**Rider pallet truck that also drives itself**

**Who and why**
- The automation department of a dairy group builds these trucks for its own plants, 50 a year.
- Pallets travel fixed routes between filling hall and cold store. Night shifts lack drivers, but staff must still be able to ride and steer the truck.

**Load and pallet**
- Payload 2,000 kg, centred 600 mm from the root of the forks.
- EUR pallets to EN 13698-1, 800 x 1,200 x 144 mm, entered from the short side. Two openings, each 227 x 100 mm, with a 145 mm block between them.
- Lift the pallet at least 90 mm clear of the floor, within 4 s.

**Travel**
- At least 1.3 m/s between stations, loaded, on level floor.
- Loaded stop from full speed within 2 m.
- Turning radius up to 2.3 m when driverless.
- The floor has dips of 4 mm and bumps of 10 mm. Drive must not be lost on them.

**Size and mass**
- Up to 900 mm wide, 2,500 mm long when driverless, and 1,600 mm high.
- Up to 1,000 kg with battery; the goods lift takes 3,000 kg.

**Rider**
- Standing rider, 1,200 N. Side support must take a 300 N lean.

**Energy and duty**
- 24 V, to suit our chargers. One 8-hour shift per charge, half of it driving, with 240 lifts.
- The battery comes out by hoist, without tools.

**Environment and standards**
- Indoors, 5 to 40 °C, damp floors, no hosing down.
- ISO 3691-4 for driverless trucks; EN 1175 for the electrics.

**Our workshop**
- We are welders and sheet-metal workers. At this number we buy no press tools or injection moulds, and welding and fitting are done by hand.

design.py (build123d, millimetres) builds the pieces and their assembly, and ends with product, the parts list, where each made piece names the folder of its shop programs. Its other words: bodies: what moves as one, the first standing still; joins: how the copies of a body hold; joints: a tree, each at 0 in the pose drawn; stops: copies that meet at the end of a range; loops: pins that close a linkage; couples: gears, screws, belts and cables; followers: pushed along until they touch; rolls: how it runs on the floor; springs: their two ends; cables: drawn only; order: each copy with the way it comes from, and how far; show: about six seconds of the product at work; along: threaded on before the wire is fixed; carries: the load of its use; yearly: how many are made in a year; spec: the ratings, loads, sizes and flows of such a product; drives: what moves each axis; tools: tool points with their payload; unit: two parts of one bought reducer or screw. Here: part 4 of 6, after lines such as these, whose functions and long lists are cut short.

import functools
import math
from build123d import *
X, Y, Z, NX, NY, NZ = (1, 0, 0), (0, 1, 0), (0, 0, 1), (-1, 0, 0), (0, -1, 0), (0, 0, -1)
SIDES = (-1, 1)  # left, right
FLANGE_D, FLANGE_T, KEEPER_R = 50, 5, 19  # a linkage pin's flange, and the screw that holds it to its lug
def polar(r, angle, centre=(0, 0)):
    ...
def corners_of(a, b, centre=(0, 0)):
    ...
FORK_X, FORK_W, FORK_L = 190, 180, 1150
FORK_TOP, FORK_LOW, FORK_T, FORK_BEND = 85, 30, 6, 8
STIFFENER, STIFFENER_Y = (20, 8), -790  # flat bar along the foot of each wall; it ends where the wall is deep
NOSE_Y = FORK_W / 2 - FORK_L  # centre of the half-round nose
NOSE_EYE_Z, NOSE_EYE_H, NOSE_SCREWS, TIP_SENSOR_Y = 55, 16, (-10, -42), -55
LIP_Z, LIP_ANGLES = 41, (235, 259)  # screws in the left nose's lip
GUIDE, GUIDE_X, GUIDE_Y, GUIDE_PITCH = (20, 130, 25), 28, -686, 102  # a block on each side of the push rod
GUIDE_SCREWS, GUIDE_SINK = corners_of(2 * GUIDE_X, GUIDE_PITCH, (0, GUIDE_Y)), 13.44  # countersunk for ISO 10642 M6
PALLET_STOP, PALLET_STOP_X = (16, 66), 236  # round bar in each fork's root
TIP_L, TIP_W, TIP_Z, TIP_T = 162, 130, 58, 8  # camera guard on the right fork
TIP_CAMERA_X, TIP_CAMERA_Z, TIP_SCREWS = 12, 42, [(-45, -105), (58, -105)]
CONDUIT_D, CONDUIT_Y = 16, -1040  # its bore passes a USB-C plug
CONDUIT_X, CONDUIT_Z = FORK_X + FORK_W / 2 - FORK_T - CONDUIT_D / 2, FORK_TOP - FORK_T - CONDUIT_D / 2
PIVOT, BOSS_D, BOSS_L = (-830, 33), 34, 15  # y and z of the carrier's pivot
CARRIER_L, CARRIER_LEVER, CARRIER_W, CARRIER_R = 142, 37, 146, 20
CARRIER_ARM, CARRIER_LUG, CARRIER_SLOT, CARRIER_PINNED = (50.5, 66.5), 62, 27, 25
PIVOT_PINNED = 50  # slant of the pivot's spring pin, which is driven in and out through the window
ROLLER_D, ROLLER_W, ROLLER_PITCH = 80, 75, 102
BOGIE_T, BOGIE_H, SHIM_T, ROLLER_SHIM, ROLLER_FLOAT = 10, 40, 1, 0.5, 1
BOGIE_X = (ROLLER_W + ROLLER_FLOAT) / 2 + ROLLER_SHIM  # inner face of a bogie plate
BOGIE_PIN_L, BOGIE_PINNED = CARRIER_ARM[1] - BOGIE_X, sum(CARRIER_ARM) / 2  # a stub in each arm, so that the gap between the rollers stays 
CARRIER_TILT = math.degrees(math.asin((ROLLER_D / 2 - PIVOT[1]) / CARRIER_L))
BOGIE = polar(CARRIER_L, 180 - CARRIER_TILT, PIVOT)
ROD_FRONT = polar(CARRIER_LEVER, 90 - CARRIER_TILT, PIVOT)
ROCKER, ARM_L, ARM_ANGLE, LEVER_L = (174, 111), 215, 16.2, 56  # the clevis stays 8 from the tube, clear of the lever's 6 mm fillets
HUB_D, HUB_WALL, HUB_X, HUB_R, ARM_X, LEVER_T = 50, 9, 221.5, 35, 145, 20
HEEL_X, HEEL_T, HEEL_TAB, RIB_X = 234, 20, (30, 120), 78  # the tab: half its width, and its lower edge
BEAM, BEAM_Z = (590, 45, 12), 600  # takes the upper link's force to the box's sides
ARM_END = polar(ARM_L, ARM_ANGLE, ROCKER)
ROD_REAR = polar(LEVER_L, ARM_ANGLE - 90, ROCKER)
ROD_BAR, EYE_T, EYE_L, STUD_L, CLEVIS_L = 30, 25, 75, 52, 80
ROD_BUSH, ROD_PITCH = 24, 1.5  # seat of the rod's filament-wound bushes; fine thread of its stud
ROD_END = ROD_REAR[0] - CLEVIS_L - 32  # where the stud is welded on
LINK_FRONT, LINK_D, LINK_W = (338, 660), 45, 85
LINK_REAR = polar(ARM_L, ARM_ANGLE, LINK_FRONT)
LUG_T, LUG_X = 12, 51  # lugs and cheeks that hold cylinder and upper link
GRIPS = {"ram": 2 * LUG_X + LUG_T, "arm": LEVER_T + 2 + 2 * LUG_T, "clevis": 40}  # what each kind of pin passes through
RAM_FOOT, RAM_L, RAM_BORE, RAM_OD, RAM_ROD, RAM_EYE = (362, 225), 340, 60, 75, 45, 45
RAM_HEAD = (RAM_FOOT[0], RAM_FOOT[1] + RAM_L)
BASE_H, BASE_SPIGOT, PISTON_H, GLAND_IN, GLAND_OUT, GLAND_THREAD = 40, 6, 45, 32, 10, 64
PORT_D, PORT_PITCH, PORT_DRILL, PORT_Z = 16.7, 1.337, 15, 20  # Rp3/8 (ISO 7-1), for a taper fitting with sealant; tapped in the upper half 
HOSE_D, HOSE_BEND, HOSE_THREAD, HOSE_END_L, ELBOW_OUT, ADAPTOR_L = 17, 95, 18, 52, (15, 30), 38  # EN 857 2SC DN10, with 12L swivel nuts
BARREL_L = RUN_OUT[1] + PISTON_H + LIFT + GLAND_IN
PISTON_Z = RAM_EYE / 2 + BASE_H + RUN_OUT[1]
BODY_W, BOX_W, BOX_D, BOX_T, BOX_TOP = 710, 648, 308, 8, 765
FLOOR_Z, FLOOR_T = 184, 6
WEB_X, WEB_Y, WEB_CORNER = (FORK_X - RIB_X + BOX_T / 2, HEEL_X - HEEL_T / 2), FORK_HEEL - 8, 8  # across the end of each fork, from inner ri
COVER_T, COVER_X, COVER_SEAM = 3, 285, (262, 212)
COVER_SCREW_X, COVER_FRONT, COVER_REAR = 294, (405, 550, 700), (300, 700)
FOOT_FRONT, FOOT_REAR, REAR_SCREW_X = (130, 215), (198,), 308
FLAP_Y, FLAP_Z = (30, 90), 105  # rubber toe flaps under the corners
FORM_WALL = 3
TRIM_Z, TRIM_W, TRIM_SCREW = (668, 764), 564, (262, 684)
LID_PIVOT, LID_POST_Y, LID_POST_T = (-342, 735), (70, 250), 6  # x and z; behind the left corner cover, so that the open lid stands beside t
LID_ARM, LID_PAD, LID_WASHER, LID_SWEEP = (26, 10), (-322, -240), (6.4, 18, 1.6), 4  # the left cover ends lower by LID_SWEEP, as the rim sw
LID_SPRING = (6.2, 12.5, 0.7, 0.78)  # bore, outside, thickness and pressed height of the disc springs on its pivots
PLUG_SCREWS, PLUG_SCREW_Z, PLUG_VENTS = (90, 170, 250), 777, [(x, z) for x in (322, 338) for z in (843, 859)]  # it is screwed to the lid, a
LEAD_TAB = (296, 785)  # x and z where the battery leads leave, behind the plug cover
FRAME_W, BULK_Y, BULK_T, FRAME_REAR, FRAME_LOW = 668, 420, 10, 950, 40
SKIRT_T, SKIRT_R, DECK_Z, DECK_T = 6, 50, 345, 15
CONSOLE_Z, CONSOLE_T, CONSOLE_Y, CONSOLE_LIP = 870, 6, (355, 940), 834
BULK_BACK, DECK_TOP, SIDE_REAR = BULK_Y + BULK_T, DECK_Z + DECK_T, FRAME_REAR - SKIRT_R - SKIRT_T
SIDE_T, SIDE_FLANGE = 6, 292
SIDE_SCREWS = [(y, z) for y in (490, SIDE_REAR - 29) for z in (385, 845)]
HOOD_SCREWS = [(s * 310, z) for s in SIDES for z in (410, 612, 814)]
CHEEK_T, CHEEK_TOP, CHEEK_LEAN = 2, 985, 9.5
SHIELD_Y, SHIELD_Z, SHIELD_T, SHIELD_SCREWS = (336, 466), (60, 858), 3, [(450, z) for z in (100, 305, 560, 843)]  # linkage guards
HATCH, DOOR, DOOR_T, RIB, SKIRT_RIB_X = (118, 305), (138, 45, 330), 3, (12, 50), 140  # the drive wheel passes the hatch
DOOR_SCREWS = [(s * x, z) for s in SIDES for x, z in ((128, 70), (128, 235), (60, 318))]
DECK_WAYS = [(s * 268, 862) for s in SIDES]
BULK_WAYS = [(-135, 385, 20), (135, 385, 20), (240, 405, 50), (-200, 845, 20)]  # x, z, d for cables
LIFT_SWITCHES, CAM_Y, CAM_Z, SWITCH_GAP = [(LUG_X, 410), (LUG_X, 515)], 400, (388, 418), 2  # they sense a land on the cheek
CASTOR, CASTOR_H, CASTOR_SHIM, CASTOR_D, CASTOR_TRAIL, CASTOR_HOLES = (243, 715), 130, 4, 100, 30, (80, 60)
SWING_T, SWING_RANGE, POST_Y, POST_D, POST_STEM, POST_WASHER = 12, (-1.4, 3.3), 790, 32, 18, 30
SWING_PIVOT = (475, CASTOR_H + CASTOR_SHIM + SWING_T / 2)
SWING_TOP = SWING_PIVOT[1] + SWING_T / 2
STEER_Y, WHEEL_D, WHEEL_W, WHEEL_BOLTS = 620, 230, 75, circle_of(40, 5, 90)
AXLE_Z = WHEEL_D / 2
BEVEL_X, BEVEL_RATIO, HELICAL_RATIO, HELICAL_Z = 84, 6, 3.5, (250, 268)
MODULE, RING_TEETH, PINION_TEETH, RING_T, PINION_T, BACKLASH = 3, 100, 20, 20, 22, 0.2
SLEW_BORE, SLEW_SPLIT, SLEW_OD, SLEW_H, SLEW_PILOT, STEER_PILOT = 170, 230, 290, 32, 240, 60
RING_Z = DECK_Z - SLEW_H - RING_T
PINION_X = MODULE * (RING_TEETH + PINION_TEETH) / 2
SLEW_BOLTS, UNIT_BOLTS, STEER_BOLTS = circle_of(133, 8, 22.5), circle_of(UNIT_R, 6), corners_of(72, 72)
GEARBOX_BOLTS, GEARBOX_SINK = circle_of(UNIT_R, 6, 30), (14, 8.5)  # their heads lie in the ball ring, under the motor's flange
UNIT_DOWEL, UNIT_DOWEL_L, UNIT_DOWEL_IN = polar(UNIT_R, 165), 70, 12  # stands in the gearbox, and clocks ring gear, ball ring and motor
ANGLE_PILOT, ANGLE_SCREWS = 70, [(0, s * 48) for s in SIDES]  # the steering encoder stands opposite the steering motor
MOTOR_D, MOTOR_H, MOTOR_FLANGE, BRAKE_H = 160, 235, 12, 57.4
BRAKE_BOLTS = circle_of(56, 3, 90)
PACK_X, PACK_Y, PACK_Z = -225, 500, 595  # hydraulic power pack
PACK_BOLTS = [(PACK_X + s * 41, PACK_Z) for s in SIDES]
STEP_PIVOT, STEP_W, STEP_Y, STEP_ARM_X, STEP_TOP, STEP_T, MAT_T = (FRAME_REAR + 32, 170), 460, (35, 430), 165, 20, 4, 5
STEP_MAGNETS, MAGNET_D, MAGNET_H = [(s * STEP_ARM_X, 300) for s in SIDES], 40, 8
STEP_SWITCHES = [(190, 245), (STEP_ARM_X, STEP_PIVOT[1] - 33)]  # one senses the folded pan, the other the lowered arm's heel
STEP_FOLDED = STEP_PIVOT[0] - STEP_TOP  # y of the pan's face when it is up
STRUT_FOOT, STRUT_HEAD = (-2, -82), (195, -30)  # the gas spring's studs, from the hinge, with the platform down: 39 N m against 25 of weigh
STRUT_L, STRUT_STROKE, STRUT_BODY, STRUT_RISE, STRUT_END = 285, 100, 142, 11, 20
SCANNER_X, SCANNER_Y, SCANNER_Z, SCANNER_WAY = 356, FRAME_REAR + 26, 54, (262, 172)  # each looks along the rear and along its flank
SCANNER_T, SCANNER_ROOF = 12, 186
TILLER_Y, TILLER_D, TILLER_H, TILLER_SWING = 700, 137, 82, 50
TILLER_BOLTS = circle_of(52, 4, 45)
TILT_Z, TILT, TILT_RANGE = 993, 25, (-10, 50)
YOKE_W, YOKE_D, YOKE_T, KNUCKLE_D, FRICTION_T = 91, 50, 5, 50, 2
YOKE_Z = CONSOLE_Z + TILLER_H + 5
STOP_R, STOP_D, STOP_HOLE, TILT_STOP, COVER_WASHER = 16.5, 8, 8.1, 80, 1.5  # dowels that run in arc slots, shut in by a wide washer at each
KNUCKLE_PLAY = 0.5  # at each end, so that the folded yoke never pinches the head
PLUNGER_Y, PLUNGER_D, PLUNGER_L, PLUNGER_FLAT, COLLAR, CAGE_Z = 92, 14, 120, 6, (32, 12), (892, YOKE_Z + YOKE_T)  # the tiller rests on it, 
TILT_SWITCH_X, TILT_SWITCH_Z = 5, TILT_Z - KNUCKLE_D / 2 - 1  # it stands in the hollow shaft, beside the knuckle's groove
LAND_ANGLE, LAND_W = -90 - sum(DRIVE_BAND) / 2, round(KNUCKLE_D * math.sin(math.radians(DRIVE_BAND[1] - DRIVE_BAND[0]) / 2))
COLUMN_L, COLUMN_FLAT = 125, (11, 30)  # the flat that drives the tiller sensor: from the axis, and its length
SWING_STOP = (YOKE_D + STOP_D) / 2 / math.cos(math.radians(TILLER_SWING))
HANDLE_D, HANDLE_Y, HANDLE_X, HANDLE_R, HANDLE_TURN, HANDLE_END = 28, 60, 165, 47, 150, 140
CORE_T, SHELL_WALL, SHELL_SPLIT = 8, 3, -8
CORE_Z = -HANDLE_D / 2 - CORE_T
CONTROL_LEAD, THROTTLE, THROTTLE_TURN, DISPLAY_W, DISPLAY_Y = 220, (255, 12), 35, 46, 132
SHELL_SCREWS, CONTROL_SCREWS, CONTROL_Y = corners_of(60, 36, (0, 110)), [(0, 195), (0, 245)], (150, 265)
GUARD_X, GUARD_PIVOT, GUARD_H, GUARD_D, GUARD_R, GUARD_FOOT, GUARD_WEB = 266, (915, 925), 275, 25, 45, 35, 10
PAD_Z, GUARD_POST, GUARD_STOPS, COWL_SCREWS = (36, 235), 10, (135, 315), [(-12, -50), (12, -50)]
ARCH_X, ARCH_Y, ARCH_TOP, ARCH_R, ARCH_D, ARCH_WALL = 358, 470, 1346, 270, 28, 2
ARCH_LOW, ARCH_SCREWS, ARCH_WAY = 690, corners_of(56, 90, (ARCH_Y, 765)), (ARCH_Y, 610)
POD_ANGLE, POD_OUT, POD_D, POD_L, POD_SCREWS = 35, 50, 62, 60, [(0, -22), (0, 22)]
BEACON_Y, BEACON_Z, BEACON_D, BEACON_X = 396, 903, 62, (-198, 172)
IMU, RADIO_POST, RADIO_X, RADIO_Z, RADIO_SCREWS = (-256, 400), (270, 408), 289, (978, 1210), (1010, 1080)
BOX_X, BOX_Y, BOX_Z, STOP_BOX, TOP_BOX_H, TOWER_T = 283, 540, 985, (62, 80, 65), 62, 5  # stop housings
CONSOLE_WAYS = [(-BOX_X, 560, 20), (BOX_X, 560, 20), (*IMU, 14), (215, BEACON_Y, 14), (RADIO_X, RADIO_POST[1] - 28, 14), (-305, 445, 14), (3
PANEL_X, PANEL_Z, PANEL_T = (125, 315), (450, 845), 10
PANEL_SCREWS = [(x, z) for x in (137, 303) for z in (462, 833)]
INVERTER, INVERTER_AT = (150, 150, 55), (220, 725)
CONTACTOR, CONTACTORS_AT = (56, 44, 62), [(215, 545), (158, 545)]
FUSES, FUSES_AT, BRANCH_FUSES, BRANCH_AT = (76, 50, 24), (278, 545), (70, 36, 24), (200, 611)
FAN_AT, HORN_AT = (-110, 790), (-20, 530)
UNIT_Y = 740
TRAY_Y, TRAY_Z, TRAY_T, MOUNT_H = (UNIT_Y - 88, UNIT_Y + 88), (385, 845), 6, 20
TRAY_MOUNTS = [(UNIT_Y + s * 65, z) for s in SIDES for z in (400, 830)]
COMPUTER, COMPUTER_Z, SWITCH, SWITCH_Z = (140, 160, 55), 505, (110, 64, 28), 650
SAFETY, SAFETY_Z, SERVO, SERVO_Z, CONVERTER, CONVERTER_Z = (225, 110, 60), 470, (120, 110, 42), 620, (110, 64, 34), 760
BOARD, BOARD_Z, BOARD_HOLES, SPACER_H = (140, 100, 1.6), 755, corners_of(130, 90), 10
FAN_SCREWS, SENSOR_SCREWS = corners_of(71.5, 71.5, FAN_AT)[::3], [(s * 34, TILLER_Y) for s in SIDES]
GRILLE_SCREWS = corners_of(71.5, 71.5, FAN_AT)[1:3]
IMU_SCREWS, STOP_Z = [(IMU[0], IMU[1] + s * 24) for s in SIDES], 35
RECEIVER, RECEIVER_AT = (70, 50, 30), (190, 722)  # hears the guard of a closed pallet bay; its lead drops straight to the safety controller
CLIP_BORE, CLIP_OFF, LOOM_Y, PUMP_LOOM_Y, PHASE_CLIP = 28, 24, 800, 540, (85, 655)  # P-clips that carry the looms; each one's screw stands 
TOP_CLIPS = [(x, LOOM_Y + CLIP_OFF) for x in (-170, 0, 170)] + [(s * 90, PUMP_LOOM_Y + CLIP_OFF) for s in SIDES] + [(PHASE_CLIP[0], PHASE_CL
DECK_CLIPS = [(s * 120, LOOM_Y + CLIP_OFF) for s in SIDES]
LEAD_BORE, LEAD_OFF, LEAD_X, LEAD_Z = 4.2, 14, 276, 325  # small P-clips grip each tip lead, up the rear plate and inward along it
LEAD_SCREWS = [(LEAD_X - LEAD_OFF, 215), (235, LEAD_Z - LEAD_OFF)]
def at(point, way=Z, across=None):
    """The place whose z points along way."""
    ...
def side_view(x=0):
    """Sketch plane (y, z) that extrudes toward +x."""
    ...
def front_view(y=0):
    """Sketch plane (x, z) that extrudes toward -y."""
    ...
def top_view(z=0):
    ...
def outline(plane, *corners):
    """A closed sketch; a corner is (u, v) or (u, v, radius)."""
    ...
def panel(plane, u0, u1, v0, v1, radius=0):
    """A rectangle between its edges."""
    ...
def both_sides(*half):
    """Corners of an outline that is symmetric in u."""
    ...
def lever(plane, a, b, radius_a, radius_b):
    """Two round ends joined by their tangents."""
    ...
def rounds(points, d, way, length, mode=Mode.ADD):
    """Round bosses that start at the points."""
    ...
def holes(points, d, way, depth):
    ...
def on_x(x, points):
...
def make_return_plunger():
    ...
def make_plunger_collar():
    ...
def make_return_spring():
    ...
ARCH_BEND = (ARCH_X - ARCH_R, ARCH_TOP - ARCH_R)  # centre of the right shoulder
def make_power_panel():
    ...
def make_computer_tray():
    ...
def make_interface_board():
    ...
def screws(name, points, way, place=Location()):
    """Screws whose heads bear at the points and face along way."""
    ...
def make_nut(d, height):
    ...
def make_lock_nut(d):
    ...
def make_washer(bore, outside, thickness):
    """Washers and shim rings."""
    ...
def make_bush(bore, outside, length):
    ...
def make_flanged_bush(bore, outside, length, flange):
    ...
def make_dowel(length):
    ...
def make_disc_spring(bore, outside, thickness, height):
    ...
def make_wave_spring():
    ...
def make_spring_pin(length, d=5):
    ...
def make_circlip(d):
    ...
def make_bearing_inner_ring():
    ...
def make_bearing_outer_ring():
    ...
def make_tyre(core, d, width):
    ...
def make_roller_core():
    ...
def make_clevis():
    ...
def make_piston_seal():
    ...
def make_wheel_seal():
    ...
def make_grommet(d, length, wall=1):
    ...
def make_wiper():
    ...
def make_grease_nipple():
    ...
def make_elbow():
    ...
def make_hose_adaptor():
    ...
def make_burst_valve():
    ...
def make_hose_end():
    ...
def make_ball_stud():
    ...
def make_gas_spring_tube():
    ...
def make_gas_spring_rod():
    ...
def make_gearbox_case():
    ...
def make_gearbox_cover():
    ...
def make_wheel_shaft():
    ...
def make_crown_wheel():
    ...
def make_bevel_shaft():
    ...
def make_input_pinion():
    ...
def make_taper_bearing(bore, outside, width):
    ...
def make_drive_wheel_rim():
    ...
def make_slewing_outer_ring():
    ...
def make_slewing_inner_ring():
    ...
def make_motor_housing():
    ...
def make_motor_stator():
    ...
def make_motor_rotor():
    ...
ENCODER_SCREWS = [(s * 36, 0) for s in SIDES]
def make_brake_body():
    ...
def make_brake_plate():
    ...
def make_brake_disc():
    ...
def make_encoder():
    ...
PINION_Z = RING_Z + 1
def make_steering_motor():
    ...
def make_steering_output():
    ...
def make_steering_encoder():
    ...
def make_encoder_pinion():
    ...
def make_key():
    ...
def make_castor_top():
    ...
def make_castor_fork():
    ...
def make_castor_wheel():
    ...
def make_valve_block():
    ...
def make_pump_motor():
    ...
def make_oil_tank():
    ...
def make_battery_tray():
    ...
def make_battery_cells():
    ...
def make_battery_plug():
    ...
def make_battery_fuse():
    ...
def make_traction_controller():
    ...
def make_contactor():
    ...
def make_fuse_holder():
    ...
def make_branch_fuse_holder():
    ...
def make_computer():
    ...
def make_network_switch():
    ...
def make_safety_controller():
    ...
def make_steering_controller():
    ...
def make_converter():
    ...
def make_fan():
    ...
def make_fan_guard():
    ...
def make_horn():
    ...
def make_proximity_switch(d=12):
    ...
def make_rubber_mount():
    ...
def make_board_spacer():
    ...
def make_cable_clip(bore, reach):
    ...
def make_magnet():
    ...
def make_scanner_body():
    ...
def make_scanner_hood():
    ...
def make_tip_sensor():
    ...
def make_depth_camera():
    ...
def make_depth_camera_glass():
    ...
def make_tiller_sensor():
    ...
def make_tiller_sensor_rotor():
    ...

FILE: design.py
def make_control_head():
    front, rear = CONTROL_Y
    with BuildPart() as head:
        extrude(outline(side_view(-48), (front, CORE_Z + CORE_T), (rear, CORE_Z + CORE_T), (rear, 27, 10), (front + 30, 40, 40), (front, 36, 5)), 96)
        extrude(outline(top_view(CORE_Z), *both_sides((48, front, 6), (48, rear, 3))), 70, mode=Mode.INTERSECT)
        extrude(outline(front_view(rear), *both_sides((48, CORE_Z), (48, 22, 10), (40, 44))), rear - front, mode=Mode.INTERSECT)
        rounds([(x, 190, 30) for x in (-28, 28)] + [(0, 215, 28)], 18, Z, 10)  # lift, lower and horn keys
        holes(on_z(CORE_Z + CORE_T, CONTROL_SCREWS), 5, Z, 11)
        holes([(-48, *THROTTLE)], 10.1, X, 96)
    return head.part


def make_throttle():
    with BuildPart() as butterfly:  # two wings on one shaft, behind the handle's ends; a spring in the head centres it
        rounds([(-50, 0, 0)], 10, X, 100)
        for s in SIDES:
            extrude(lever(side_view(s * 48.5), (-10, 0), (14, 0), 7, 7), s * 26)
    return butterfly.part


def make_display():
    with BuildPart() as display:
        extrude(outline(side_view(), (DISPLAY_Y, 16), (CONTROL_Y[0], 16), (CONTROL_Y[0], 34), (DISPLAY_Y, 29, 2)), DISPLAY_W / 2, both=True)
    return display.part


def make_belly_button():
    with BuildPart() as button:
        extrude(panel(side_view(), CONTROL_Y[1], CONTROL_Y[1] + 16, -12, 16, 5), 22, both=True)
    return button.part


# ---------------------------------------------------------------- where things stand

FORKS = [Pos(s * FORK_X, 0, 0) for s in SIDES]
NOSES = [fork * Pos(0, NOSE_Y, 0) for fork in FORKS]
CARRIERS = [fork * Pos(0, *PIVOT) * Rot(-CARRIER_TILT, 0, 0) for fork in FORKS]
BOGIES = [fork * Pos(0, *BOGIE) for fork in FORKS]
ROLLERS = [bogie * Pos(0, s * ROLLER_PITCH / 2, 0) for bogie in BOGIES for s in SIDES]
SHAFT, LINK = Pos(0, *ROCKER) * Rot(ARM_ANGLE, 0, 0), Pos(0, *LINK_FRONT) * Rot(ARM_ANGLE, 0, 0)
RAM, UNIT, MOTOR = Pos(0, *RAM_FOOT), Pos(0, STEER_Y, 0), Pos(0, STEER_Y, DECK_Z)
BRAKE, STEERING = MOTOR * Pos(0, 0, MOTOR_H), Pos(PINION_X, STEER_Y, DECK_TOP)
PINION, WHEEL = Pos(PINION_X, STEER_Y, PINION_Z) * Rot(0, 0, 180 / PINION_TEETH), at((0, STEER_Y, AXLE_Z), X, Y)
CASTORS = [Pos(s * CASTOR[0], CASTOR[1], 0) for s in SIDES]
PACK, STEP = Pos(PACK_X, PACK_Y, PACK_Z), Pos(0, *STEP_PIVOT) * Rot(90, 0, 0)
COLUMN, HEAD = Pos(0, TILLER_Y, 0), Pos(0, TILLER_Y, TILT_Z) * Rot(TILT, 0, 0)
GUARDS = [Pos(s * GUARD_X, *GUARD_PIVOT) for s in SIDES]
CROWN = Pos(0, ARCH_Y, ARCH_TOP)
PODS = [Pos(s * ARCH_BEND[0], ARCH_Y, ARCH_BEND[1]) * Rot(0, s * (90 - POD_ANGLE), 0) * Pos(0, 0, ARCH_R) for s in SIDES]
BOXES = [Pos(s * BOX_X, BOX_Y, BOX_Z) for s in SIDES]
BOX_LIDS = [box * Pos(0, 0, STOP_BOX[2]) for box in BOXES]
STOPS = [box * at((s * STOP_BOX[0] / 2, 0, STOP_Z), (s, 0, 0)) for s, box in zip(SIDES, BOXES)] + [BOX_LIDS[1] * Pos(0, 0, TOP_BOX_H)]
SCANNERS = [Pos(s * SCANNER_X, SCANNER_Y, SCANNER_Z) for s in SIDES]
BEACON, RADIO = at((0, BEACON_Y, BEACON_Z), X, Y), Pos(RADIO_X, RADIO_POST[1] - 28, 0)
TIP_CAMERA = NOSES[1] * Pos(TIP_CAMERA_X, 14.5 - TIP_L, TIP_CAMERA_Z)
INNER_X, UNDER_CONSOLE = FRAME_W / 2 - SIDE_T, CONSOLE_Z - CONSOLE_T
TRAY_X = MOUNT_H + TRAY_T - INNER_X
PROXIMITY = [at(p, Y) for p in on_y(CAM_Y + SWITCH_GAP, LIFT_SWITCHES)]
GUARDED = [at((x, y, z), NY) for (x, z), y in zip(STEP_SWITCHES, (STEP_FOLDED - SWITCH_GAP, FRAME_REAR))]
TILT_SWITCH, KNUCKLE = COLUMN * at((TILT_SWITCH_X, 0, TILT_SWITCH_Z), NZ), COLUMN * at((0, 0, TILT_Z), X, (0, *polar(1, LAND_ANGLE)))
BRANCH = at((BRANCH_AT[0], BULK_BACK + PANEL_T, BRANCH_AT[1]), Y, X)
ANGLE_PICKUP, PLUNGER = Pos(-PINION_X, STEER_Y, DECK_TOP), COLUMN * Pos(0, PLUNGER_Y, 0)

POSTS, SWINGS = [Pos(s * CASTOR[0], POST_Y, 0) for s in SIDES], [Pos(s * CASTOR[0], *SWING_PIVOT) for s in SIDES]
STRUT_X = STEP_ARM_X + GRIPS["arm"] / 2
STRUT_ENDS = [Vector(STRUT_X, *moved_by([STRUT_FOOT], STEP_PIVOT)[0]), (STEP * Pos(STRUT_X, *STRUT_HEAD)).position]
STRUT_WAY = (STRUT_ENDS[0] - STRUT_ENDS[1]).normalized()
ELBOW, ADAPTOR = at((PACK_X, BULK_BACK, PACK_Z), NY, NZ), RAM * at((-RAM_OD / 2, 0, RAM_EYE / 2 + PORT_Z), NX, Z)
HOSE_ENDS = [ELBOW * at((ELBOW_OUT[0], 0, ELBOW_OUT[1]), X), ADAPTOR * Pos(0, 0, ADAPTOR_L)]
CLIPS = [at(p, NZ, NY) for p in on_z(UNDER_CONSOLE, TOP_CLIPS)] + [at(p, Z, NY) for p in on_z(DECK_TOP, DECK_CLIPS)]
LEAD_CLIPS = [at((s * x, BOX_D, z), Y, way) for s in SIDES for (x, z), way in zip(LEAD_SCREWS, ((s, 0, 0), Z))]
HANDLE_TIP = polar(HANDLE_END, HANDLE_TURN, polar(HANDLE_R, HANDLE_TURN - 90, (HANDLE_X, HANDLE_Y + HANDLE_R)))


def on_panel(centre):
    return at((centre[0], BULK_BACK + PANEL_T, centre[1]), Y, Z)


def on_right(z):
    return at((INNER_X, UNIT_Y, z), NX, Y)


def on_tray(z):
    return at((TRAY_X, UNIT_Y, z), X, Y)


def outward(s, x, y=0, z=0):
    """On the side s, with z pointing away from the middle."""
    return at((s * x, y, z), (s, 0, 0), Y)


def pin_place(x, pivot, side):
    """A pin's flange lies on the face x and looks to this side, with its keeper below."""
    return at((x, *pivot), (side, 0, 0), NZ)


def in_bulkhead(size):
    return [at((x, BULK_Y, z), NY) for x, z, d in BULK_WAYS if d == size]


def in_console(size):
    return [at((x, y, UNDER_CONSOLE), NZ) for x, y, d in CONSOLE_WAYS if d == size]


SMALL_WAYS = [*in_console(14), *[at((s * SCANNER_WAY[0], FRAME_REAR - SKIRT_T, SCANNER_WAY[1]), NY) for s in SIDES], *[box * at((0, 20, -TOWER_T), NZ) for box in BOXES],
              HEAD * at((0, CONTROL_LEAD, CORE_Z), NZ), CROWN * at((0, ARCH_D / 2, 0), Y), at((*RECEIVER_AT, UNDER_CONSOLE), NZ)]


def copies(piece, places):
    return [place * piece for place in places]


if __name__ == "__main__":
    across, bush_25 = at((0, 0, 0), X, Z), make_flanged_bush(25, 28, 21.5, 35)
    ram_pins = [pin_place(GRIPS["ram"] / 2, p, 1) for p in (RAM_FOOT, RAM_HEAD, LINK_FRONT, LINK_REAR)] + [pin_place(s * (CASTOR[0] - GRIPS["ram"] / 2), SWING_PIVOT, -s) for s in SIDES]
    arm_pins = [pin_place(s * (ARM_X + GRIPS["arm"] / 2), ARM_END, s) for s in SIDES] + [pin_place(s * (STEP_ARM_X - GRIPS["arm"] / 2), STEP_PIVOT, -s) for s in SIDES]
    clevis_pins = [outward(-s, GRIPS["clevis"] / 2 - FORK_X, *ROD_REAR) for s in SIDES]
    link_eyes = [LINK, LINK * Pos(0, ARM_L, 0), *SWINGS]
    lid_sides = [at((LID_PIVOT[0], y, LID_PIVOT[1]), (0, -s, 0), X) for s, y in zip(SIDES, LID_POST_Y)]
    lid_seats = [p * Pos(0, 0, LID_POST_T / 2 + LID_WASHER[2] + LID_ARM[1]) for p in lid_sides]
    lid_stacks = [p * at((0, 0, -LID_POST_T / 2 - LID_SPRING[3]), NZ) for p in lid_sides]
    flap_x, flap_seats = BODY_W / 2 - COVER_T, [outward(-s, COVER_T + 4 - BODY_W / 2, y, FLAP_Z) for s in SIDES for y in FLAP_Y]
    tilt_sides = [COLUMN * at((0, 0, TILT_Z), (s, 0, 0), (0, *polar(1, TILT_STOP))) for s in SIDES]
    tilt_discs = [side * Pos(0, 0, KNUCKLE_W / 2 + KNUCKLE_PLAY) for side in tilt_sides]
    guard_sides = [g * at((0, 0, 0), (s, 0, 0), (0, *polar(1, GUARD_STOPS[0]))) for s, g in zip(SIDES, GUARDS)]
    spring_seats = [tilt_sides[0] * Pos(0, 0, YOKE_W / 2)] + [side * Pos(0, 0, GUARD_WEB / 2 + FRICTION_T + GUARD_POST) for side in guard_sides]
    head_seats = [tilt_sides[1] * Pos(0, 0, YOKE_W / 2)] + [side * at((0, 0, -GUARD_WEB / 2), NZ) for side in guard_sides]
    assembly = Compound(children=[
        # load frame
        *copies(make_fork(), FORKS),  # Fork
        *copies(make_fork_nose(), NOSES),  # Fork nose
        *copies(make_fork_stiffener(), [fork * at((s * (FORK_W / 2 - FORK_T - STIFFENER[0] / 2), STIFFENER_Y, FORK_LOW + STIFFENER[1] / 2), Y, X) for fork in FORKS for s in SIDES]),  # Fork stiffener
        *copies(make_pivot_boss(), [fork * outward(-s, -FORK_W / 2, *PIVOT) for fork in FORKS for s in SIDES]),  # Pivot boss
        *copies(make_conduit(), [at((s * CONDUIT_X, CONDUIT_Y, CONDUIT_Z), Y) for s in SIDES]),  # Conduit
        NOSES[1] * Pos(0, 0, TIP_Z) * make_tip_plate(),  # Tip plate-1
        *copies(make_pallet_stop(), [outward(s, PALLET_STOP_X, -PALLET_STOP[0] / 2, FORK_TOP + PALLET_STOP[0] / 2) for s in SIDES]),  # Pallet stop
        Location() * make_front_plate(),  # Front plate-1
        Pos(0, BOX_D - BOX_T, 0) * make_rear_plate(),  # Rear plate-1
        *copies(make_box_side(), [Pos(s * (BOX_W - BOX_T) / 2, 0, 0) for s in SIDES]),  # Box side
        Pos(0, 0, FLOOR_Z) * make_battery_floor(),  # Battery floor-1
        *copies(make_heel_plate(), [Pos(s * HEEL_X, 0, 0) for s in SIDES]),  # Heel plate
        *copies(make_fork_rib(), [fork * Pos(s * RIB_X, 0, 0) for fork in FORKS for s in SIDES]),  # Fork rib
        *copies(make_fork_web(), [Pos(s * sum(WEB_X) / 2, WEB_Y, 0) for s in SIDES]),  # Fork web
        outward(1, 0, BOX_D + BEAM[1] / 2, BEAM_Z + BEAM[2] / 2) * make_cross_beam(),  # Cross beam-1
        *copies(make_channel_cheek(), [Pos(s * LUG_X, 0, 0) for s in SIDES]),  # Channel cheek
        *copies(make_lid_post(), [Pos(LID_PIVOT[0], y, LID_PIVOT[1]) for y in LID_POST_Y]),  # Lid post
        *copies(make_flanged_bush(25, 28, 16.5, 35), [fork * outward(-s, BOSS_L - FORK_W / 2, *PIVOT) for fork in FORKS for s in SIDES]),  # Pivot bush
        *copies(make_rod_guide(), [fork * Pos(s * GUIDE_X, GUIDE_Y, FORK_TOP - FORK_T - GUIDE[2] / 2) for fork in FORKS for s in SIDES]),  # Rod guide
        *[s for fork in FORKS for s in screws("Guide screw", on_z(FORK_TOP, GUIDE_SCREWS), Z, fork)],  # Guide screw
        # fork tips
        *copies(make_tip_bracket(), NOSES),  # Tip bracket
        *[s for nose in NOSES for s in screws("Nose screw", [(0, y, FORK_TOP) for y in NOSE_SCREWS], Z, nose)],  # Nose screw
        *copies(make_lock_nut(5), [nose * at((0, y, FORK_TOP - FORK_T - 3), NZ) for nose in NOSES for y in NOSE_SCREWS]),  # Nose nut
        *[s for angle in LIP_ANGLES for s in screws("Lip screw", [(*polar(FORK_W / 2, angle), LIP_Z)], (*polar(1, angle), 0), NOSES[0])],  # Lip screw
        NOSES[0] * Pos(0, TIP_SENSOR_Y, NOSE_EYE_Z) * make_tip_sensor(),  # Tip sensor-1
        *screws("Tip sensor screw", [(s * 9, TIP_SENSOR_Y + 3, NOSE_EYE_Z) for s in SIDES], Y, NOSES[0]),  # Tip sensor screw
        NOSES[1] * make_camera_housing(),  # Camera housing-1
        TIP_CAMERA * make_depth_camera(),  # Depth camera-1
        TIP_CAMERA * make_depth_camera_glass(),  # Depth camera glass-1
        *screws("Depth camera screw", [(s * 22.5, 0, -15.5) for s in SIDES], NZ, TIP_CAMERA),  # Depth camera screw
        *screws("Camera housing screw", on_z(TIP_CAMERA_Z - 7.5, TIP_SCREWS), NZ, NOSES[1]),  # Camera housing screw
        # battery and covers
        Pos(0, BOX_D / 2, FLOOR_Z + FLOOR_T) * make_battery_tray(),  # Battery tray-1
        Pos(0, BOX_D / 2, FLOOR_Z + FLOOR_T) * make_battery_cells(),  # Battery cells-1
        Location() * make_battery_plug(),  # Battery plug-1
        Location() * make_battery_fuse(),  # Battery fuse-1
        Location() * make_left_corner_cover(),  # Left corner cover-1
        Location() * make_right_corner_cover(),  # Right corner cover-1
        Location() * make_left_corner_foot(),  # Left corner foot-1
        Location() * make_right_corner_foot(),  # Right corner foot-1
        *screws("Corner screw", [(s * COVER_SCREW_X, -COVER_T, z) for s in SIDES for z in COVER_FRONT + FOOT_FRONT], NY),  # Corner screw
        *screws("Corner screw", [(s * REAR_SCREW_X, BOX_D + COVER_T, z) for s in SIDES for z in COVER_REAR + FOOT_REAR], Y),  # Corner screw
        *copies(make_toe_flap(), [Pos(s * (flap_x - 2), 0, 0) for s in SIDES]),  # Toe flap
        *[screw for s in SIDES for screw in screws("Flap screw", [(s * BODY_W / 2, y, FLAP_Z) for y in FLAP_Y], (s, 0, 0))],  # Flap screw
        *copies(make_washer(4.3, 12, 1), flap_seats),  # Flap washer
        *copies(make_lock_nut(4), [seat * Pos(0, 0, 1) for seat in flap_seats]),  # Flap nut
        Location() * make_front_trim(),  # Front trim-1
        *copies(make_washer(6.4, 12, 1.6), [at((s * TRIM_SCREW[0], -FORM_WALL, TRIM_SCREW[1]), NY) for s in SIDES]),  # Trim washer
        *screws("Trim screw", [(s * TRIM_SCREW[0], -FORM_WALL - 1.6, TRIM_SCREW[1]) for s in SIDES], NY),  # Trim screw
        Location() * make_plug_cover(),  # Plug cover-1
        *[s for y in PLUG_SCREWS for s in screws("Plug cover screw", [(0, 0, 0)], Z, lid_flank(y))],  # Plug cover screw
        Location() * make_lid(),  # Lid-1
        Location() * make_lid_lug(),  # Lid lug-1
        *copies(make_washer(*LID_WASHER), [p * Pos(0, 0, LID_POST_T / 2) for p in lid_sides]),  # Lid washer
        *copies(make_washer(*LID_WASHER), lid_seats),  # Lid bolt washer
        *[s for seat in lid_seats for s in screws("Lid bolt", [(0, 0, LID_WASHER[2])], Z, seat)],  # Lid bolt
        *copies(make_disc_spring(*LID_SPRING), [stack * Rot(turn, 0, 0) for turn in (180, 0) for stack in lid_stacks]),  # Lid spring
        *copies(make_lock_nut(6), [stack * Pos(0, 0, LID_SPRING[3]) for stack in lid_stacks]),  # Lid nut
        # wheel carriers and bogies
        *copies(make_wheel_carrier(), CARRIERS),  # Wheel carrier
        *copies(make_pivot_pin(), [c * at((0, 0, 0), X, (0, *polar(1, PIVOT_PINNED))) for c in CARRIERS]),  # Pivot pin
        *copies(make_rod_pin(), [c * at((0, 0, CARRIER_LEVER), X, Y) for c in CARRIERS]),  # Rod pin
        *copies(make_bogie_pin(), [c * at((s * (BOGIE_X + BOGIE_PIN_L / 2), -CARRIER_L, 0), (s, 0, 0), Z) for c in CARRIERS for s in SIDES]),  # Bogie pin
        *copies(make_spring_pin(40), [c * at((CARRIER_PINNED, *polar(CARRIER_R, PIVOT_PINNED)), (0, *polar(1, PIVOT_PINNED))) for c in CARRIERS]),  # Pivot spring pin
        *copies(make_spring_pin(28), [c * at((CARRIER_PINNED, 14, CARRIER_LEVER), Y) for c in CARRIERS]),  # Rod spring pin
        *copies(make_spring_pin(40), [c * Pos(s * BOGIE_PINNED, -CARRIER_L, CARRIER_R) for c in CARRIERS for s in SIDES]),  # Bogie spring pin
        *copies(make_bogie_plate(), [b * Pos(s * (BOGIE_X + BOGIE_T / 2), 0, 0) for b in BOGIES for s in SIDES]),  # Bogie plate
        *copies(make_flanged_bush(20, 23, 11.5, 30), [b * outward(s, BOGIE_X + BOGIE_T) for b in BOGIES for s in SIDES]),  # Bogie bush
        *copies(make_roller_axle(), [r * across for r in ROLLERS]),  # Roller axle
        *copies(make_spring_pin(40), [b * Pos(x, y, BOGIE_H / 2) for b in BOGIES for x, y in corners_of(2 * BOGIE_X + BOGIE_T, ROLLER_PITCH)]),  # Axle spring pin
        *copies(make_washer(20.1, 28, ROLLER_SHIM), [r * outward(s, ROLLER_W / 2) for r in ROLLERS for s in SIDES]),  # Roller shim
        *copies(make_bearing_inner_ring(), [r * outward(s, ROLLER_W / 2 - 14) for r in ROLLERS for s in SIDES]),  # Roller bearing inner ring
        *copies(make_bearing_outer_ring(), [r * outward(s, ROLLER_W / 2 - 14) for r in ROLLERS for s in SIDES]),  # Roller bearing outer ring
        *copies(make_roller_spacer(), [r * across for r in ROLLERS]),  # Roller spacer
        *copies(make_roller_core(), [r * across for r in ROLLERS]),  # Roller core
        *copies(make_tyre(60, ROLLER_D, ROLLER_W), [r * across for r in ROLLERS]),  # Roller tyre
        # push rods, rocker and upper link
        *copies(make_rod_eye(), [fork * Pos(0, *ROD_FRONT) for fork in FORKS]),  # Rod eye
        *copies(make_bush(20, ROD_BUSH, EYE_T), [fork * outward(1, -EYE_T / 2, *ROD_FRONT) for fork in FORKS]),  # Eye bush
        *copies(make_rod_bar(), [fork * at((0, ROD_FRONT[0] + EYE_L, ROD_REAR[1]), Y, X) for fork in FORKS]),  # Rod bar
        *copies(make_rod_stud(), [fork * at((0, ROD_END, ROD_REAR[1]), Y) for fork in FORKS]),  # Rod stud
        *copies(make_nut(20, 10), [fork * at((0, ROD_REAR[0] - CLEVIS_L, ROD_REAR[1]), NY, X) for fork in FORKS]),  # Rod nut
        *copies(make_clevis(), [fork * Pos(0, *ROD_REAR) for fork in FORKS]),  # Clevis
        *copies(make_clevis_pin(), clevis_pins),  # Clevis pin
        *copies(make_circlip(20), [p * Pos(0, 0, -GRIPS["clevis"] - 1.55) * Rot(0, 0, 180) for p in clevis_pins]),  # Small circlip
        SHAFT * across * make_rocker_tube(),  # Rocker tube-1
        *copies(make_rocker_arm(), [SHAFT * Pos(s * ARM_X, 0, 0) for s in SIDES]),  # Rocker arm
        *copies(make_rod_lever(), [SHAFT * fork for fork in FORKS]),  # Rod lever
        *copies(make_flanged_bush(30, 34, 26, 42), [SHAFT * outward(s, HUB_X) for s in SIDES]),  # Rocker bush
        *copies(make_bush(25, 28, LEVER_T), [outward(s, x - LEVER_T / 2, *pivot) for x, pivot in ((ARM_X, ARM_END), (STEP_ARM_X, STEP_PIVOT)) for s in SIDES]),  # Arm bush
        *copies(make_bush(20, ROD_BUSH, LEVER_T), [outward(s, FORK_X - LEVER_T / 2, *ROD_REAR) for s in SIDES]),  # Lever bush
        SHAFT * across * make_rocker_shaft(),  # Rocker shaft-1
        *copies(make_washer(13, 37, 3), [outward(s, SHAFT_END, *ROCKER) for s in SIDES]),  # Shaft washer
        *[screw for s in SIDES for screw in screws("Shaft bolt", [(s * (SHAFT_END + 3), *ROCKER)], (s, 0, 0))],  # Shaft bolt
        *copies(make_link_tube(), [eye * across for eye in link_eyes]),  # Link tube
        LINK * make_link_web(),  # Link web-1
        *copies(bush_25, [eye * outward(s, LINK_W / 2) for eye in link_eyes for s in SIDES]),  # Link bush
        *copies(make_ram_pin(), ram_pins),  # Ram pin
        *copies(make_arm_pin(), arm_pins),  # Arm pin
        *[s for pin in ram_pins + arm_pins for s in screws("Keeper screw", [(KEEPER_R, 0, FLANGE_T)], Z, pin)],  # Keeper screw
        # lift cylinder and power pack
        *copies(make_ram_eye(), [RAM, RAM * Pos(0, 0, RAM_L) * Rot(-90, 0, 0)]),  # Ram eye
        *copies(make_grease_nipple(), [RAM * at((0, -RAM_EYE / 2, 0), NY), RAM * Pos(0, 0, RAM_L + RAM_EYE / 2), KNUCKLE * at(NIPPLE_SEAT, NIPPLE_WAY)]),  # Grease nipple
        RAM * Pos(0, 0, RAM_EYE / 2) * make_cylinder_base(),  # Cylinder base-1
        RAM * Pos(0, 0, RAM_EYE / 2 + BASE_H) * make_cylinder_barrel(),  # Cylinder barrel-1
        RAM * Pos(0, 0, RAM_EYE / 2 + BASE_H + BARREL_L) * make_cylinder_gland(),  # Cylinder gland-1
        RAM * Pos(0, 0, RAM_EYE / 2 + BASE_H + BARREL_L + GLAND_OUT - 7) * make_wiper(),  # Wiper-1
        RAM * Pos(0, 0, PISTON_Z) * make_piston(),  # Piston-1
        RAM * Pos(0, 0, PISTON_Z + 7) * make_piston_seal(),  # Piston seal-1
        RAM * Pos(0, 0, PISTON_Z + PISTON_H) * make_piston_rod(),  # Piston rod-1
        ADAPTOR * Pos(0, 0, -BURST_IN) * make_burst_valve(),  # Burst valve-1
        ADAPTOR * make_hose_adaptor(),  # Hose adaptor-1
        ELBOW * make_elbow(),  # Elbow-1
        *copies(make_hose_end(), HOSE_ENDS),  # Hose end
        PACK * make_valve_block(),  # Valve block-1
        PACK * make_pump_motor(),  # Pump motor-1
        PACK * make_oil_tank(),  # Oil tank-1
        *screws("Power pack screw", on_y(BULK_Y, PACK_BOLTS), NY),  # Power pack screw
        # drive frame
        Pos(0, BULK_Y, 0) * make_bulkhead(),  # Bulkhead-1
        Location() * make_skirt(),  # Skirt-1
        *copies(make_skirt_rib(), [Pos(s * SKIRT_RIB_X, FRAME_REAR - SKIRT_T - RIB[1] / 2, FRAME_LOW) for s in SIDES]),  # Skirt rib
        Pos(0, 0, DECK_Z) * make_deck(),  # Deck-1
        Location() * make_left_side_frame(),  # Left side frame-1
        Location() * make_right_side_frame(),  # Right side frame-1
        Location() * make_console(),  # Console-1
        *copies(make_arm_lug(), [Pos(s * ARM_X + k * (GRIPS["arm"] - LUG_T) / 2, 0, 0) for s in SIDES for k in SIDES]),  # Arm lug
        *copies(make_ram_lug(), [Pos(s * LUG_X, 0, 0) for s in SIDES]),  # Ram lug
        *copies(make_link_lug(), [Pos(s * LUG_X, 0, 0) for s in SIDES]),  # Link lug
        *copies(make_platform_lug(), [Pos(s * STEP_ARM_X + k * (GRIPS["arm"] - LUG_T) / 2, 0, 0) for s in SIDES for k in SIDES]),  # Platform lug
        *copies(make_castor_lug(), [Pos(s * CASTOR[0] + k * LUG_X, 0, 0) for s in SIDES for k in SIDES]),  # Castor lug
        *copies(make_castor_plate(), [c * Pos(0, 0, SWING_TOP - SWING_T) for c in CASTORS]),  # Castor plate
        *copies(make_castor_post(), [post * Pos(0, 0, DECK_Z) for post in POSTS]),  # Castor post
        *[s for post in POSTS for s in screws("Castor post screw", [(0, 0, DECK_TOP)], Z, post)],  # Castor post screw
        *copies(make_castor_spring(), [post * Pos(0, 0, SWING_TOP) for post in POSTS]),  # Castor spring
        *copies(make_washer(10.5, POST_WASHER, 2.5), [post * at((0, 0, POST_END), NZ) for post in POSTS]),  # Drop stop washer
        *[s for post in POSTS for s in screws("Drop stop screw", [(0, 0, POST_END - 2.5)], NZ, post)],  # Drop stop screw
        *copies(make_castor_shim(), [c * Pos(0, 0, CASTOR_H) for c in CASTORS]),  # Castor shim
        *copies(make_castor_top(), CASTORS),  # Castor top
        *copies(make_castor_fork(), CASTORS),  # Castor fork
        *copies(make_castor_wheel(), [c * at((0, -CASTOR_TRAIL, CASTOR_D / 2), X) for c in CASTORS]),  # Castor wheel
        *[s for c in CASTORS for s in screws("Castor screw", on_z(CASTOR_H - 4, corners_of(*CASTOR_HOLES)), NZ, c)],  # Castor screw
        *copies(make_linkage_guard(), [Pos(s * (FRAME_W + SHIELD_T) / 2, 0, 0) for s in SIDES]),  # Linkage guard
        *[screw for s in SIDES for screw in screws("Linkage guard screw", on_x(s * (FRAME_W / 2 + SHIELD_T), SHIELD_SCREWS), (s, 0, 0))],  # Linkage guard screw
        Location() * make_left_side_cover(),  # Left side cover-1
        Location() * make_right_side_cover(),  # Right side cover-1
        *[screw for s in SIDES for screw in screws("Side cover screw", on_x(s * (FRAME_W / 2 + CHEEK_T), SIDE_SCREWS), (s, 0, 0))],  # Side cover screw
        Location() * make_rear_cover(),  # Rear cover-1
        *copies(make_washer(6.4, 18, 1.6), [at(p, Y) for p in on_y(SIDE_REAR + FORM_WALL, HOOD_SCREWS)]),  # Rear cover washer
        *screws("Rear cover screw", on_y(SIDE_REAR + FORM_WALL + 1.6, HOOD_SCREWS), Y),  # Rear cover screw
        Pos(0, FRAME_REAR, 0) * make_wheel_door(),  # Wheel door-1
        *screws("Door screw", on_y(FRAME_REAR + DOOR_T, DOOR_SCREWS), Y),  # Door screw
        # drive unit
        UNIT * make_gearbox_case(),  # Gearbox case-1
        UNIT * make_gearbox_cover(),  # Gearbox cover-1
        UNIT * make_wheel_shaft(),  # Wheel shaft-1
        UNIT * make_crown_wheel(),  # Crown wheel-1
        UNIT * Pos(BEVEL_X, 0, 0) * make_bevel_shaft(),  # Bevel shaft-1
        UNIT * make_input_pinion(),  # Input pinion-1
        WHEEL * Pos(0, 0, 14) * make_taper_bearing(40, 68, 19),  # Wheel bearing-1
        WHEEL * at((0, 0, 121.25), NZ) * make_taper_bearing(30, 62, 17.25),  # Cover bearing-1
        *copies(make_taper_bearing(20, 47, 15.25), [UNIT * at((BEVEL_X, 0, 212), NZ), UNIT * Pos(BEVEL_X, 0, 228)]),  # Pinion bearing
        WHEEL * Pos(0, 0, 2) * make_wheel_seal(),  # Wheel seal-1
        WHEEL * make_drive_wheel_rim(),  # Drive wheel rim-1
        WHEEL * make_tyre(180, WHEEL_D, WHEEL_W),  # Drive tyre-1
        *screws("Wheel bolt", on_z(-27, WHEEL_BOLTS), NZ, WHEEL),  # Wheel bolt
        UNIT * Pos(0, 0, RING_Z) * make_ring_gear(),  # Ring gear-1
        MOTOR * Pos(0, 0, -SLEW_H) * make_slewing_inner_ring(),  # Slewing inner ring-1
        MOTOR * Pos(0, 0, -SLEW_H) * make_slewing_outer_ring(),  # Slewing outer ring-1
        UNIT * at((*UNIT_DOWEL, RING_Z - UNIT_DOWEL_IN + UNIT_DOWEL_L), NZ) * make_dowel(UNIT_DOWEL_L),  # Unit dowel-1
        *screws("Gearbox screw", on_z(-GEARBOX_SINK[1], GEARBOX_BOLTS), Z, MOTOR),  # Gearbox screw
        *screws("Ring screw", on_z(DECK_TOP, SLEW_BOLTS), Z, UNIT),  # Ring screw
        MOTOR * make_motor_housing(),  # Motor housing-1
        MOTOR * make_motor_stator(),  # Motor stator-1
        MOTOR * make_motor_rotor(),  # Motor rotor-1
        *copies(make_washer(25, 52, 15), [MOTOR * Pos(0, 0, z) for z in (5, 215)]),  # Motor bearing
        *screws("Unit screw", on_z(MOTOR_FLANGE, UNIT_BOLTS), Z, MOTOR),  # Unit screw
        BRAKE * make_brake_body(),  # Brake body-1
        BRAKE * make_brake_plate(),  # Brake plate-1
        BRAKE * make_brake_disc(),  # Brake disc-1
        *screws("Brake screw", on_z(BRAKE_H, BRAKE_BOLTS), Z, BRAKE),  # Brake screw
        BRAKE * Pos(0, 0, BRAKE_H) * make_encoder(),  # Encoder-1
        *screws("Encoder screw", on_z(BRAKE_H + 3, ENCODER_SCREWS), Z, BRAKE),  # Encoder screw
        STEERING * make_steering_motor(),  # Steering motor-1
        PINION * make_steering_output(),  # Steering output-1
        PINION * make_key(),  # Pinion key-1
        PINION * make_steering_pinion(),  # Steering pinion-1
        PINION * Pos(0, 0, -2) * make_washer(8.4, 24, 2),  # Pinion washer-1
        *screws("Pinion screw", [(0, 0, -2)], NZ, PINION),  # Pinion screw
        *screws("Steering motor screw", on_z(12, STEER_BOLTS), Z, STEERING),  # Steering motor screw
        ANGLE_PICKUP * make_steering_encoder(),  # Steering encoder-1
        Pos(-2 * PINION_X, 0, 0) * PINION * make_encoder_pinion(),  # Encoder pinion-1
        *screws("Steering encoder screw", on_z(6, ANGLE_SCREWS), Z, ANGLE_PICKUP),  # Steering encoder screw
        # electrics
        Pos(0, BULK_BACK, 0) * make_power_panel(),  # Power panel-1
        *screws("Panel screw", on_y(BULK_BACK + PANEL_T, PANEL_SCREWS), Y),  # Panel screw
        on_panel(INVERTER_AT) * make_traction_controller(),  # Traction controller-1
        *screws("Controller screw", on_z(3, ears(INVERTER)), Z, on_panel(INVERTER_AT)),  # Controller screw
        *copies(make_contactor(), map(on_panel, CONTACTORS_AT)),  # Contactor
        on_panel(FUSES_AT) * make_fuse_holder(),  # Fuse holder-1

        *[s for size, c in zip((CONTACTOR, CONTACTOR, FUSES), (*CONTACTORS_AT, FUSES_AT)) for s in screws("Contactor screw", on_z(3, ears(size)), Z, on_panel(c))],  # Contactor screw
        BRANCH * make_branch_fuse_holder(),  # Branch fuse holder-1
        *screws("Contactor screw", on_z(3, ears(BRANCH_FUSES)), Z, BRANCH),  # Contactor screw
        on_right(SAFETY_Z) * make_safety_controller(),  # Safety controller-1
        on_right(SERVO_Z) * make_steering_controller(),  # Steering controller-1
        on_right(CONVERTER_Z) * make_converter(),  # Converter-1
        *[s for size, z in ((SAFETY, SAFETY_Z), (SERVO, SERVO_Z), (CONVERTER, CONVERTER_Z)) for s in screws("Side unit screw", on_z(3, ears(size)), Z, on_right(z))],  # Side unit screw
        *copies(make_rubber_mount(), [at(p, X) for p in on_x(-INNER_X, TRAY_MOUNTS)]),  # Rubber mount
        Pos(TRAY_X - TRAY_T, 0, 0) * make_computer_tray(),  # Computer tray-1
        *screws("Tray screw", on_x(TRAY_X, TRAY_MOUNTS), X),  # Tray screw
        on_tray(COMPUTER_Z) * make_computer(),  # Computer-1
        on_tray(SWITCH_Z) * make_network_switch(),  # Network switch-1
        *[s for size, z in ((COMPUTER, COMPUTER_Z), (SWITCH, SWITCH_Z)) for s in screws("Tray unit screw", on_z(3, ears(size)), Z, on_tray(z))],  # Tray unit screw
        *copies(make_board_spacer(), [on_tray(BOARD_Z) * Pos(*p) for p in BOARD_HOLES]),  # Board spacer
        on_tray(BOARD_Z) * Pos(0, 0, SPACER_H) * make_interface_board(),  # Interface board-1
        *screws("Board screw", on_z(SPACER_H + BOARD[2], BOARD_HOLES), Z, on_tray(BOARD_Z)),  # Board screw
        at((FAN_AT[0], BULK_BACK, FAN_AT[1]), Y, X) * make_fan(),  # Fan-1
        *screws("Fan screw", on_y(BULK_BACK + 25, FAN_SCREWS), Y),  # Fan screw
        at((FAN_AT[0], BULK_Y, FAN_AT[1]), NY, X) * make_fan_guard(),  # Fan guard-1
        *screws("Fan guard screw", on_y(BULK_Y - 1.5, GRILLE_SCREWS), NY),  # Fan guard screw
        at((HORN_AT[0], BULK_BACK, HORN_AT[1]), Y, Z) * make_horn(),  # Horn-1
        *screws("Horn screw", [(HORN_AT[0], BULK_BACK + 3, HORN_AT[1] - 60)], Y),  # Horn screw
        *copies(make_proximity_switch(), PROXIMITY),  # Proximity switch
        *copies(make_proximity_switch(), GUARDED),  # Safety switch
        *copies(make_nut(12, 6), [*[at(p, Y) for p in on_y(BULK_BACK, LIFT_SWITCHES)], *[at(p, NY) for p in on_y(FRAME_REAR - SKIRT_T, STEP_SWITCHES)]]),  # Switch nut
        *copies(make_cable_clip(CLIP_BORE, CLIP_OFF), CLIPS),  # Cable clip
        *[s for clip in CLIPS for s in screws("Clip screw", [(0, 0, 2)], Z, clip)],  # Clip screw
        *copies(make_cable_clip(LEAD_BORE, LEAD_OFF), LEAD_CLIPS),  # Lead clip
        *[s for clip in LEAD_CLIPS for s in screws("Clip screw", [(0, 0, 2)], Z, clip)],  # Clip screw
        *copies(make_grommet(14, 6), SMALL_WAYS),  # Small grommet
        *copies(make_grommet(20, 10), in_bulkhead(20) + in_console(20)),  # Grommet
        *copies(make_grommet(30, 15), [*[Pos(*p, DECK_TOP) for p in DECK_WAYS], *[outward(s, FRAME_W / 2, *ARCH_WAY) for s in SIDES], at(on_y(BOX_D - BOX_T, [LEAD_TAB])[0], NY)]),  # Large grommet
        *copies(make_grommet(50, 10), in_bulkhead(50)),  # Battery grommet
        *copies(make_grommet(ARCH_D - 2 * ARCH_WALL, 10, 3.5), [at((s * ARCH_X, ARCH_Y, ARCH_LOW), NZ) for s in SIDES]),  # Arch grommet
        *copies(make_grommet(8, 4), [pod * Pos(0, 0, ARCH_D / 2) for pod in PODS]),  # Lamp grommet
        # platform and scanners
        STEP * make_platform_pan(),  # Platform pan-1
        *copies(make_platform_arm(), [STEP * Pos(s * STEP_ARM_X, 0, 0) for s in SIDES]),  # Platform arm
        STEP * Pos(0, 0, STEP_TOP) * make_platform_mat(),  # Platform mat-1
        STEP * Pos(STRUT_X - LUG_T / 2, 0, 0) * make_strut_lug(),  # Strut lug-1
        *copies(make_ball_stud(), [at(end, X) for end in STRUT_ENDS]),  # Ball stud
        at(STRUT_ENDS[1], X, STRUT_WAY) * make_gas_spring_tube(),  # Gas spring tube-1
        at(STRUT_ENDS[0], X, STRUT_WAY) * Pos(-STRUT_L, 0, 0) * make_gas_spring_rod(),  # Gas spring rod-1
        *copies(make_magnet(), [at(p, Y) for p in on_y(STEP_FOLDED - MAGNET_H, STEP_MAGNETS)]),  # Magnet
        *copies(make_nut(6, 3), [at(p, NY) for p in on_y(FRAME_REAR - SKIRT_T, STEP_MAGNETS)]),  # Magnet nut
        *copies(make_scanner_bracket(), [Pos(0, 0, z) * Rot(0, 90 - s * 90, 0) for s in SIDES for z in (SCANNER_Z - SCANNER_T / 2, SCANNER_ROOF + SCANNER_T / 2)]),  # Scanner bracket
        *copies(make_scanner_body(), SCANNERS),  # Scanner body
        *copies(make_scanner_hood(), SCANNERS),  # Scanner hood
        *[screw for p in SCANNERS for screw in screws("Scanner screw", [(s * 25, 0, -SCANNER_T) for s in SIDES], NZ, p)],  # Scanner screw
        # tiller
        COLUMN * Pos(0, 0, CONSOLE_Z) * make_tiller_base(),  # Tiller base-1
        *screws("Tiller base screw", on_z(UNDER_CONSOLE, TILLER_BOLTS), NZ, COLUMN),  # Tiller base screw
        *copies(bush_25, [COLUMN * at((0, 0, CONSOLE_Z), NZ), COLUMN * Pos(0, 0, CONSOLE_Z + TILLER_H)]),  # Tiller bush
        COLUMN * Pos(0, SWING_STOP, CONSOLE_Z + TILLER_H - 15) * make_dowel(24),  # Swing dowel-1
        COLUMN * Pos(0, 0, YOKE_Z) * make_tiller_shaft(),  # Tiller shaft-1
        *copies(make_washer(25.1, 35, SHIM_T), [COLUMN * Pos(0, 0, z) for z in (UNDER_BUSH - SHIM_T, YOKE_Z + SHAFT_CLIP)]),  # Tiller shim
        COLUMN * Pos(0, 0, YOKE_Z + SHAFT_CLIP + SHIM_T) * make_wave_spring(),  # Wave spring-1
        COLUMN * Pos(0, 0, YOKE_Z + SHAFT_CLIP - 1.25) * make_circlip(25),  # Circlip
        COLUMN * Pos(0, 0, YOKE_Z) * make_tiller_yoke(),  # Tiller yoke-1
        COLUMN * make_plunger_cage(),  # Plunger cage-1
        TILT_SWITCH * make_proximity_switch(8),  # Tilt switch-1
        COLUMN * Pos(TILT_SWITCH_X, 0, YOKE_Z + YOKE_T) * make_nut(8, 4),  # Tilt switch nut-1
        PLUNGER * Pos(0, 0, plunger_top(0)) * make_return_plunger(),  # Return plunger-1
        PLUNGER * Pos(0, 0, COLLAR_Z) * make_plunger_collar(),  # Plunger collar-1
        PLUNGER * outward(1, 14, 0, COLLAR_Z) * make_spring_pin(28),  # Collar spring pin-1
        PLUNGER * Pos(0, 0, CAGE_Z[0] + YOKE_T) * make_return_spring(),  # Return spring-1
        COLUMN * at((0, 0, UNDER_CONSOLE), NZ, X) * make_tiller_sensor(),  # Tiller sensor-1
        COLUMN * Pos(0, 0, UNDER_CONSOLE - 30) * make_tiller_sensor_rotor(),  # Tiller sensor rotor-1
        *screws("Rotor set screw", [(0, COLUMN_FLAT[0] + 6, UNDER_CONSOLE - 25)], Y, COLUMN),  # Rotor set screw
        *screws("Tiller sensor screw", on_z(UNDER_CONSOLE - 3, SENSOR_SCREWS), NZ),  # Tiller sensor screw
        KNUCKLE * make_tiller_knuckle(),  # Tiller knuckle-1
        tilt_sides[0] * Pos(STOP_R, 0, -45) * make_dowel(90),  # Tilt dowel-1
        *copies(make_friction_disc(), tilt_discs + [side * Pos(0, 0, GUARD_WEB / 2) for side in guard_sides]),  # Friction disc
        *screws("Tilt bolt", [(0, 0, COVER_WASHER)], Z, head_seats[0]),  # Tilt bolt
        *copies(make_washer(10.5, 40, COVER_WASHER), spring_seats + head_seats),  # Pivot washer
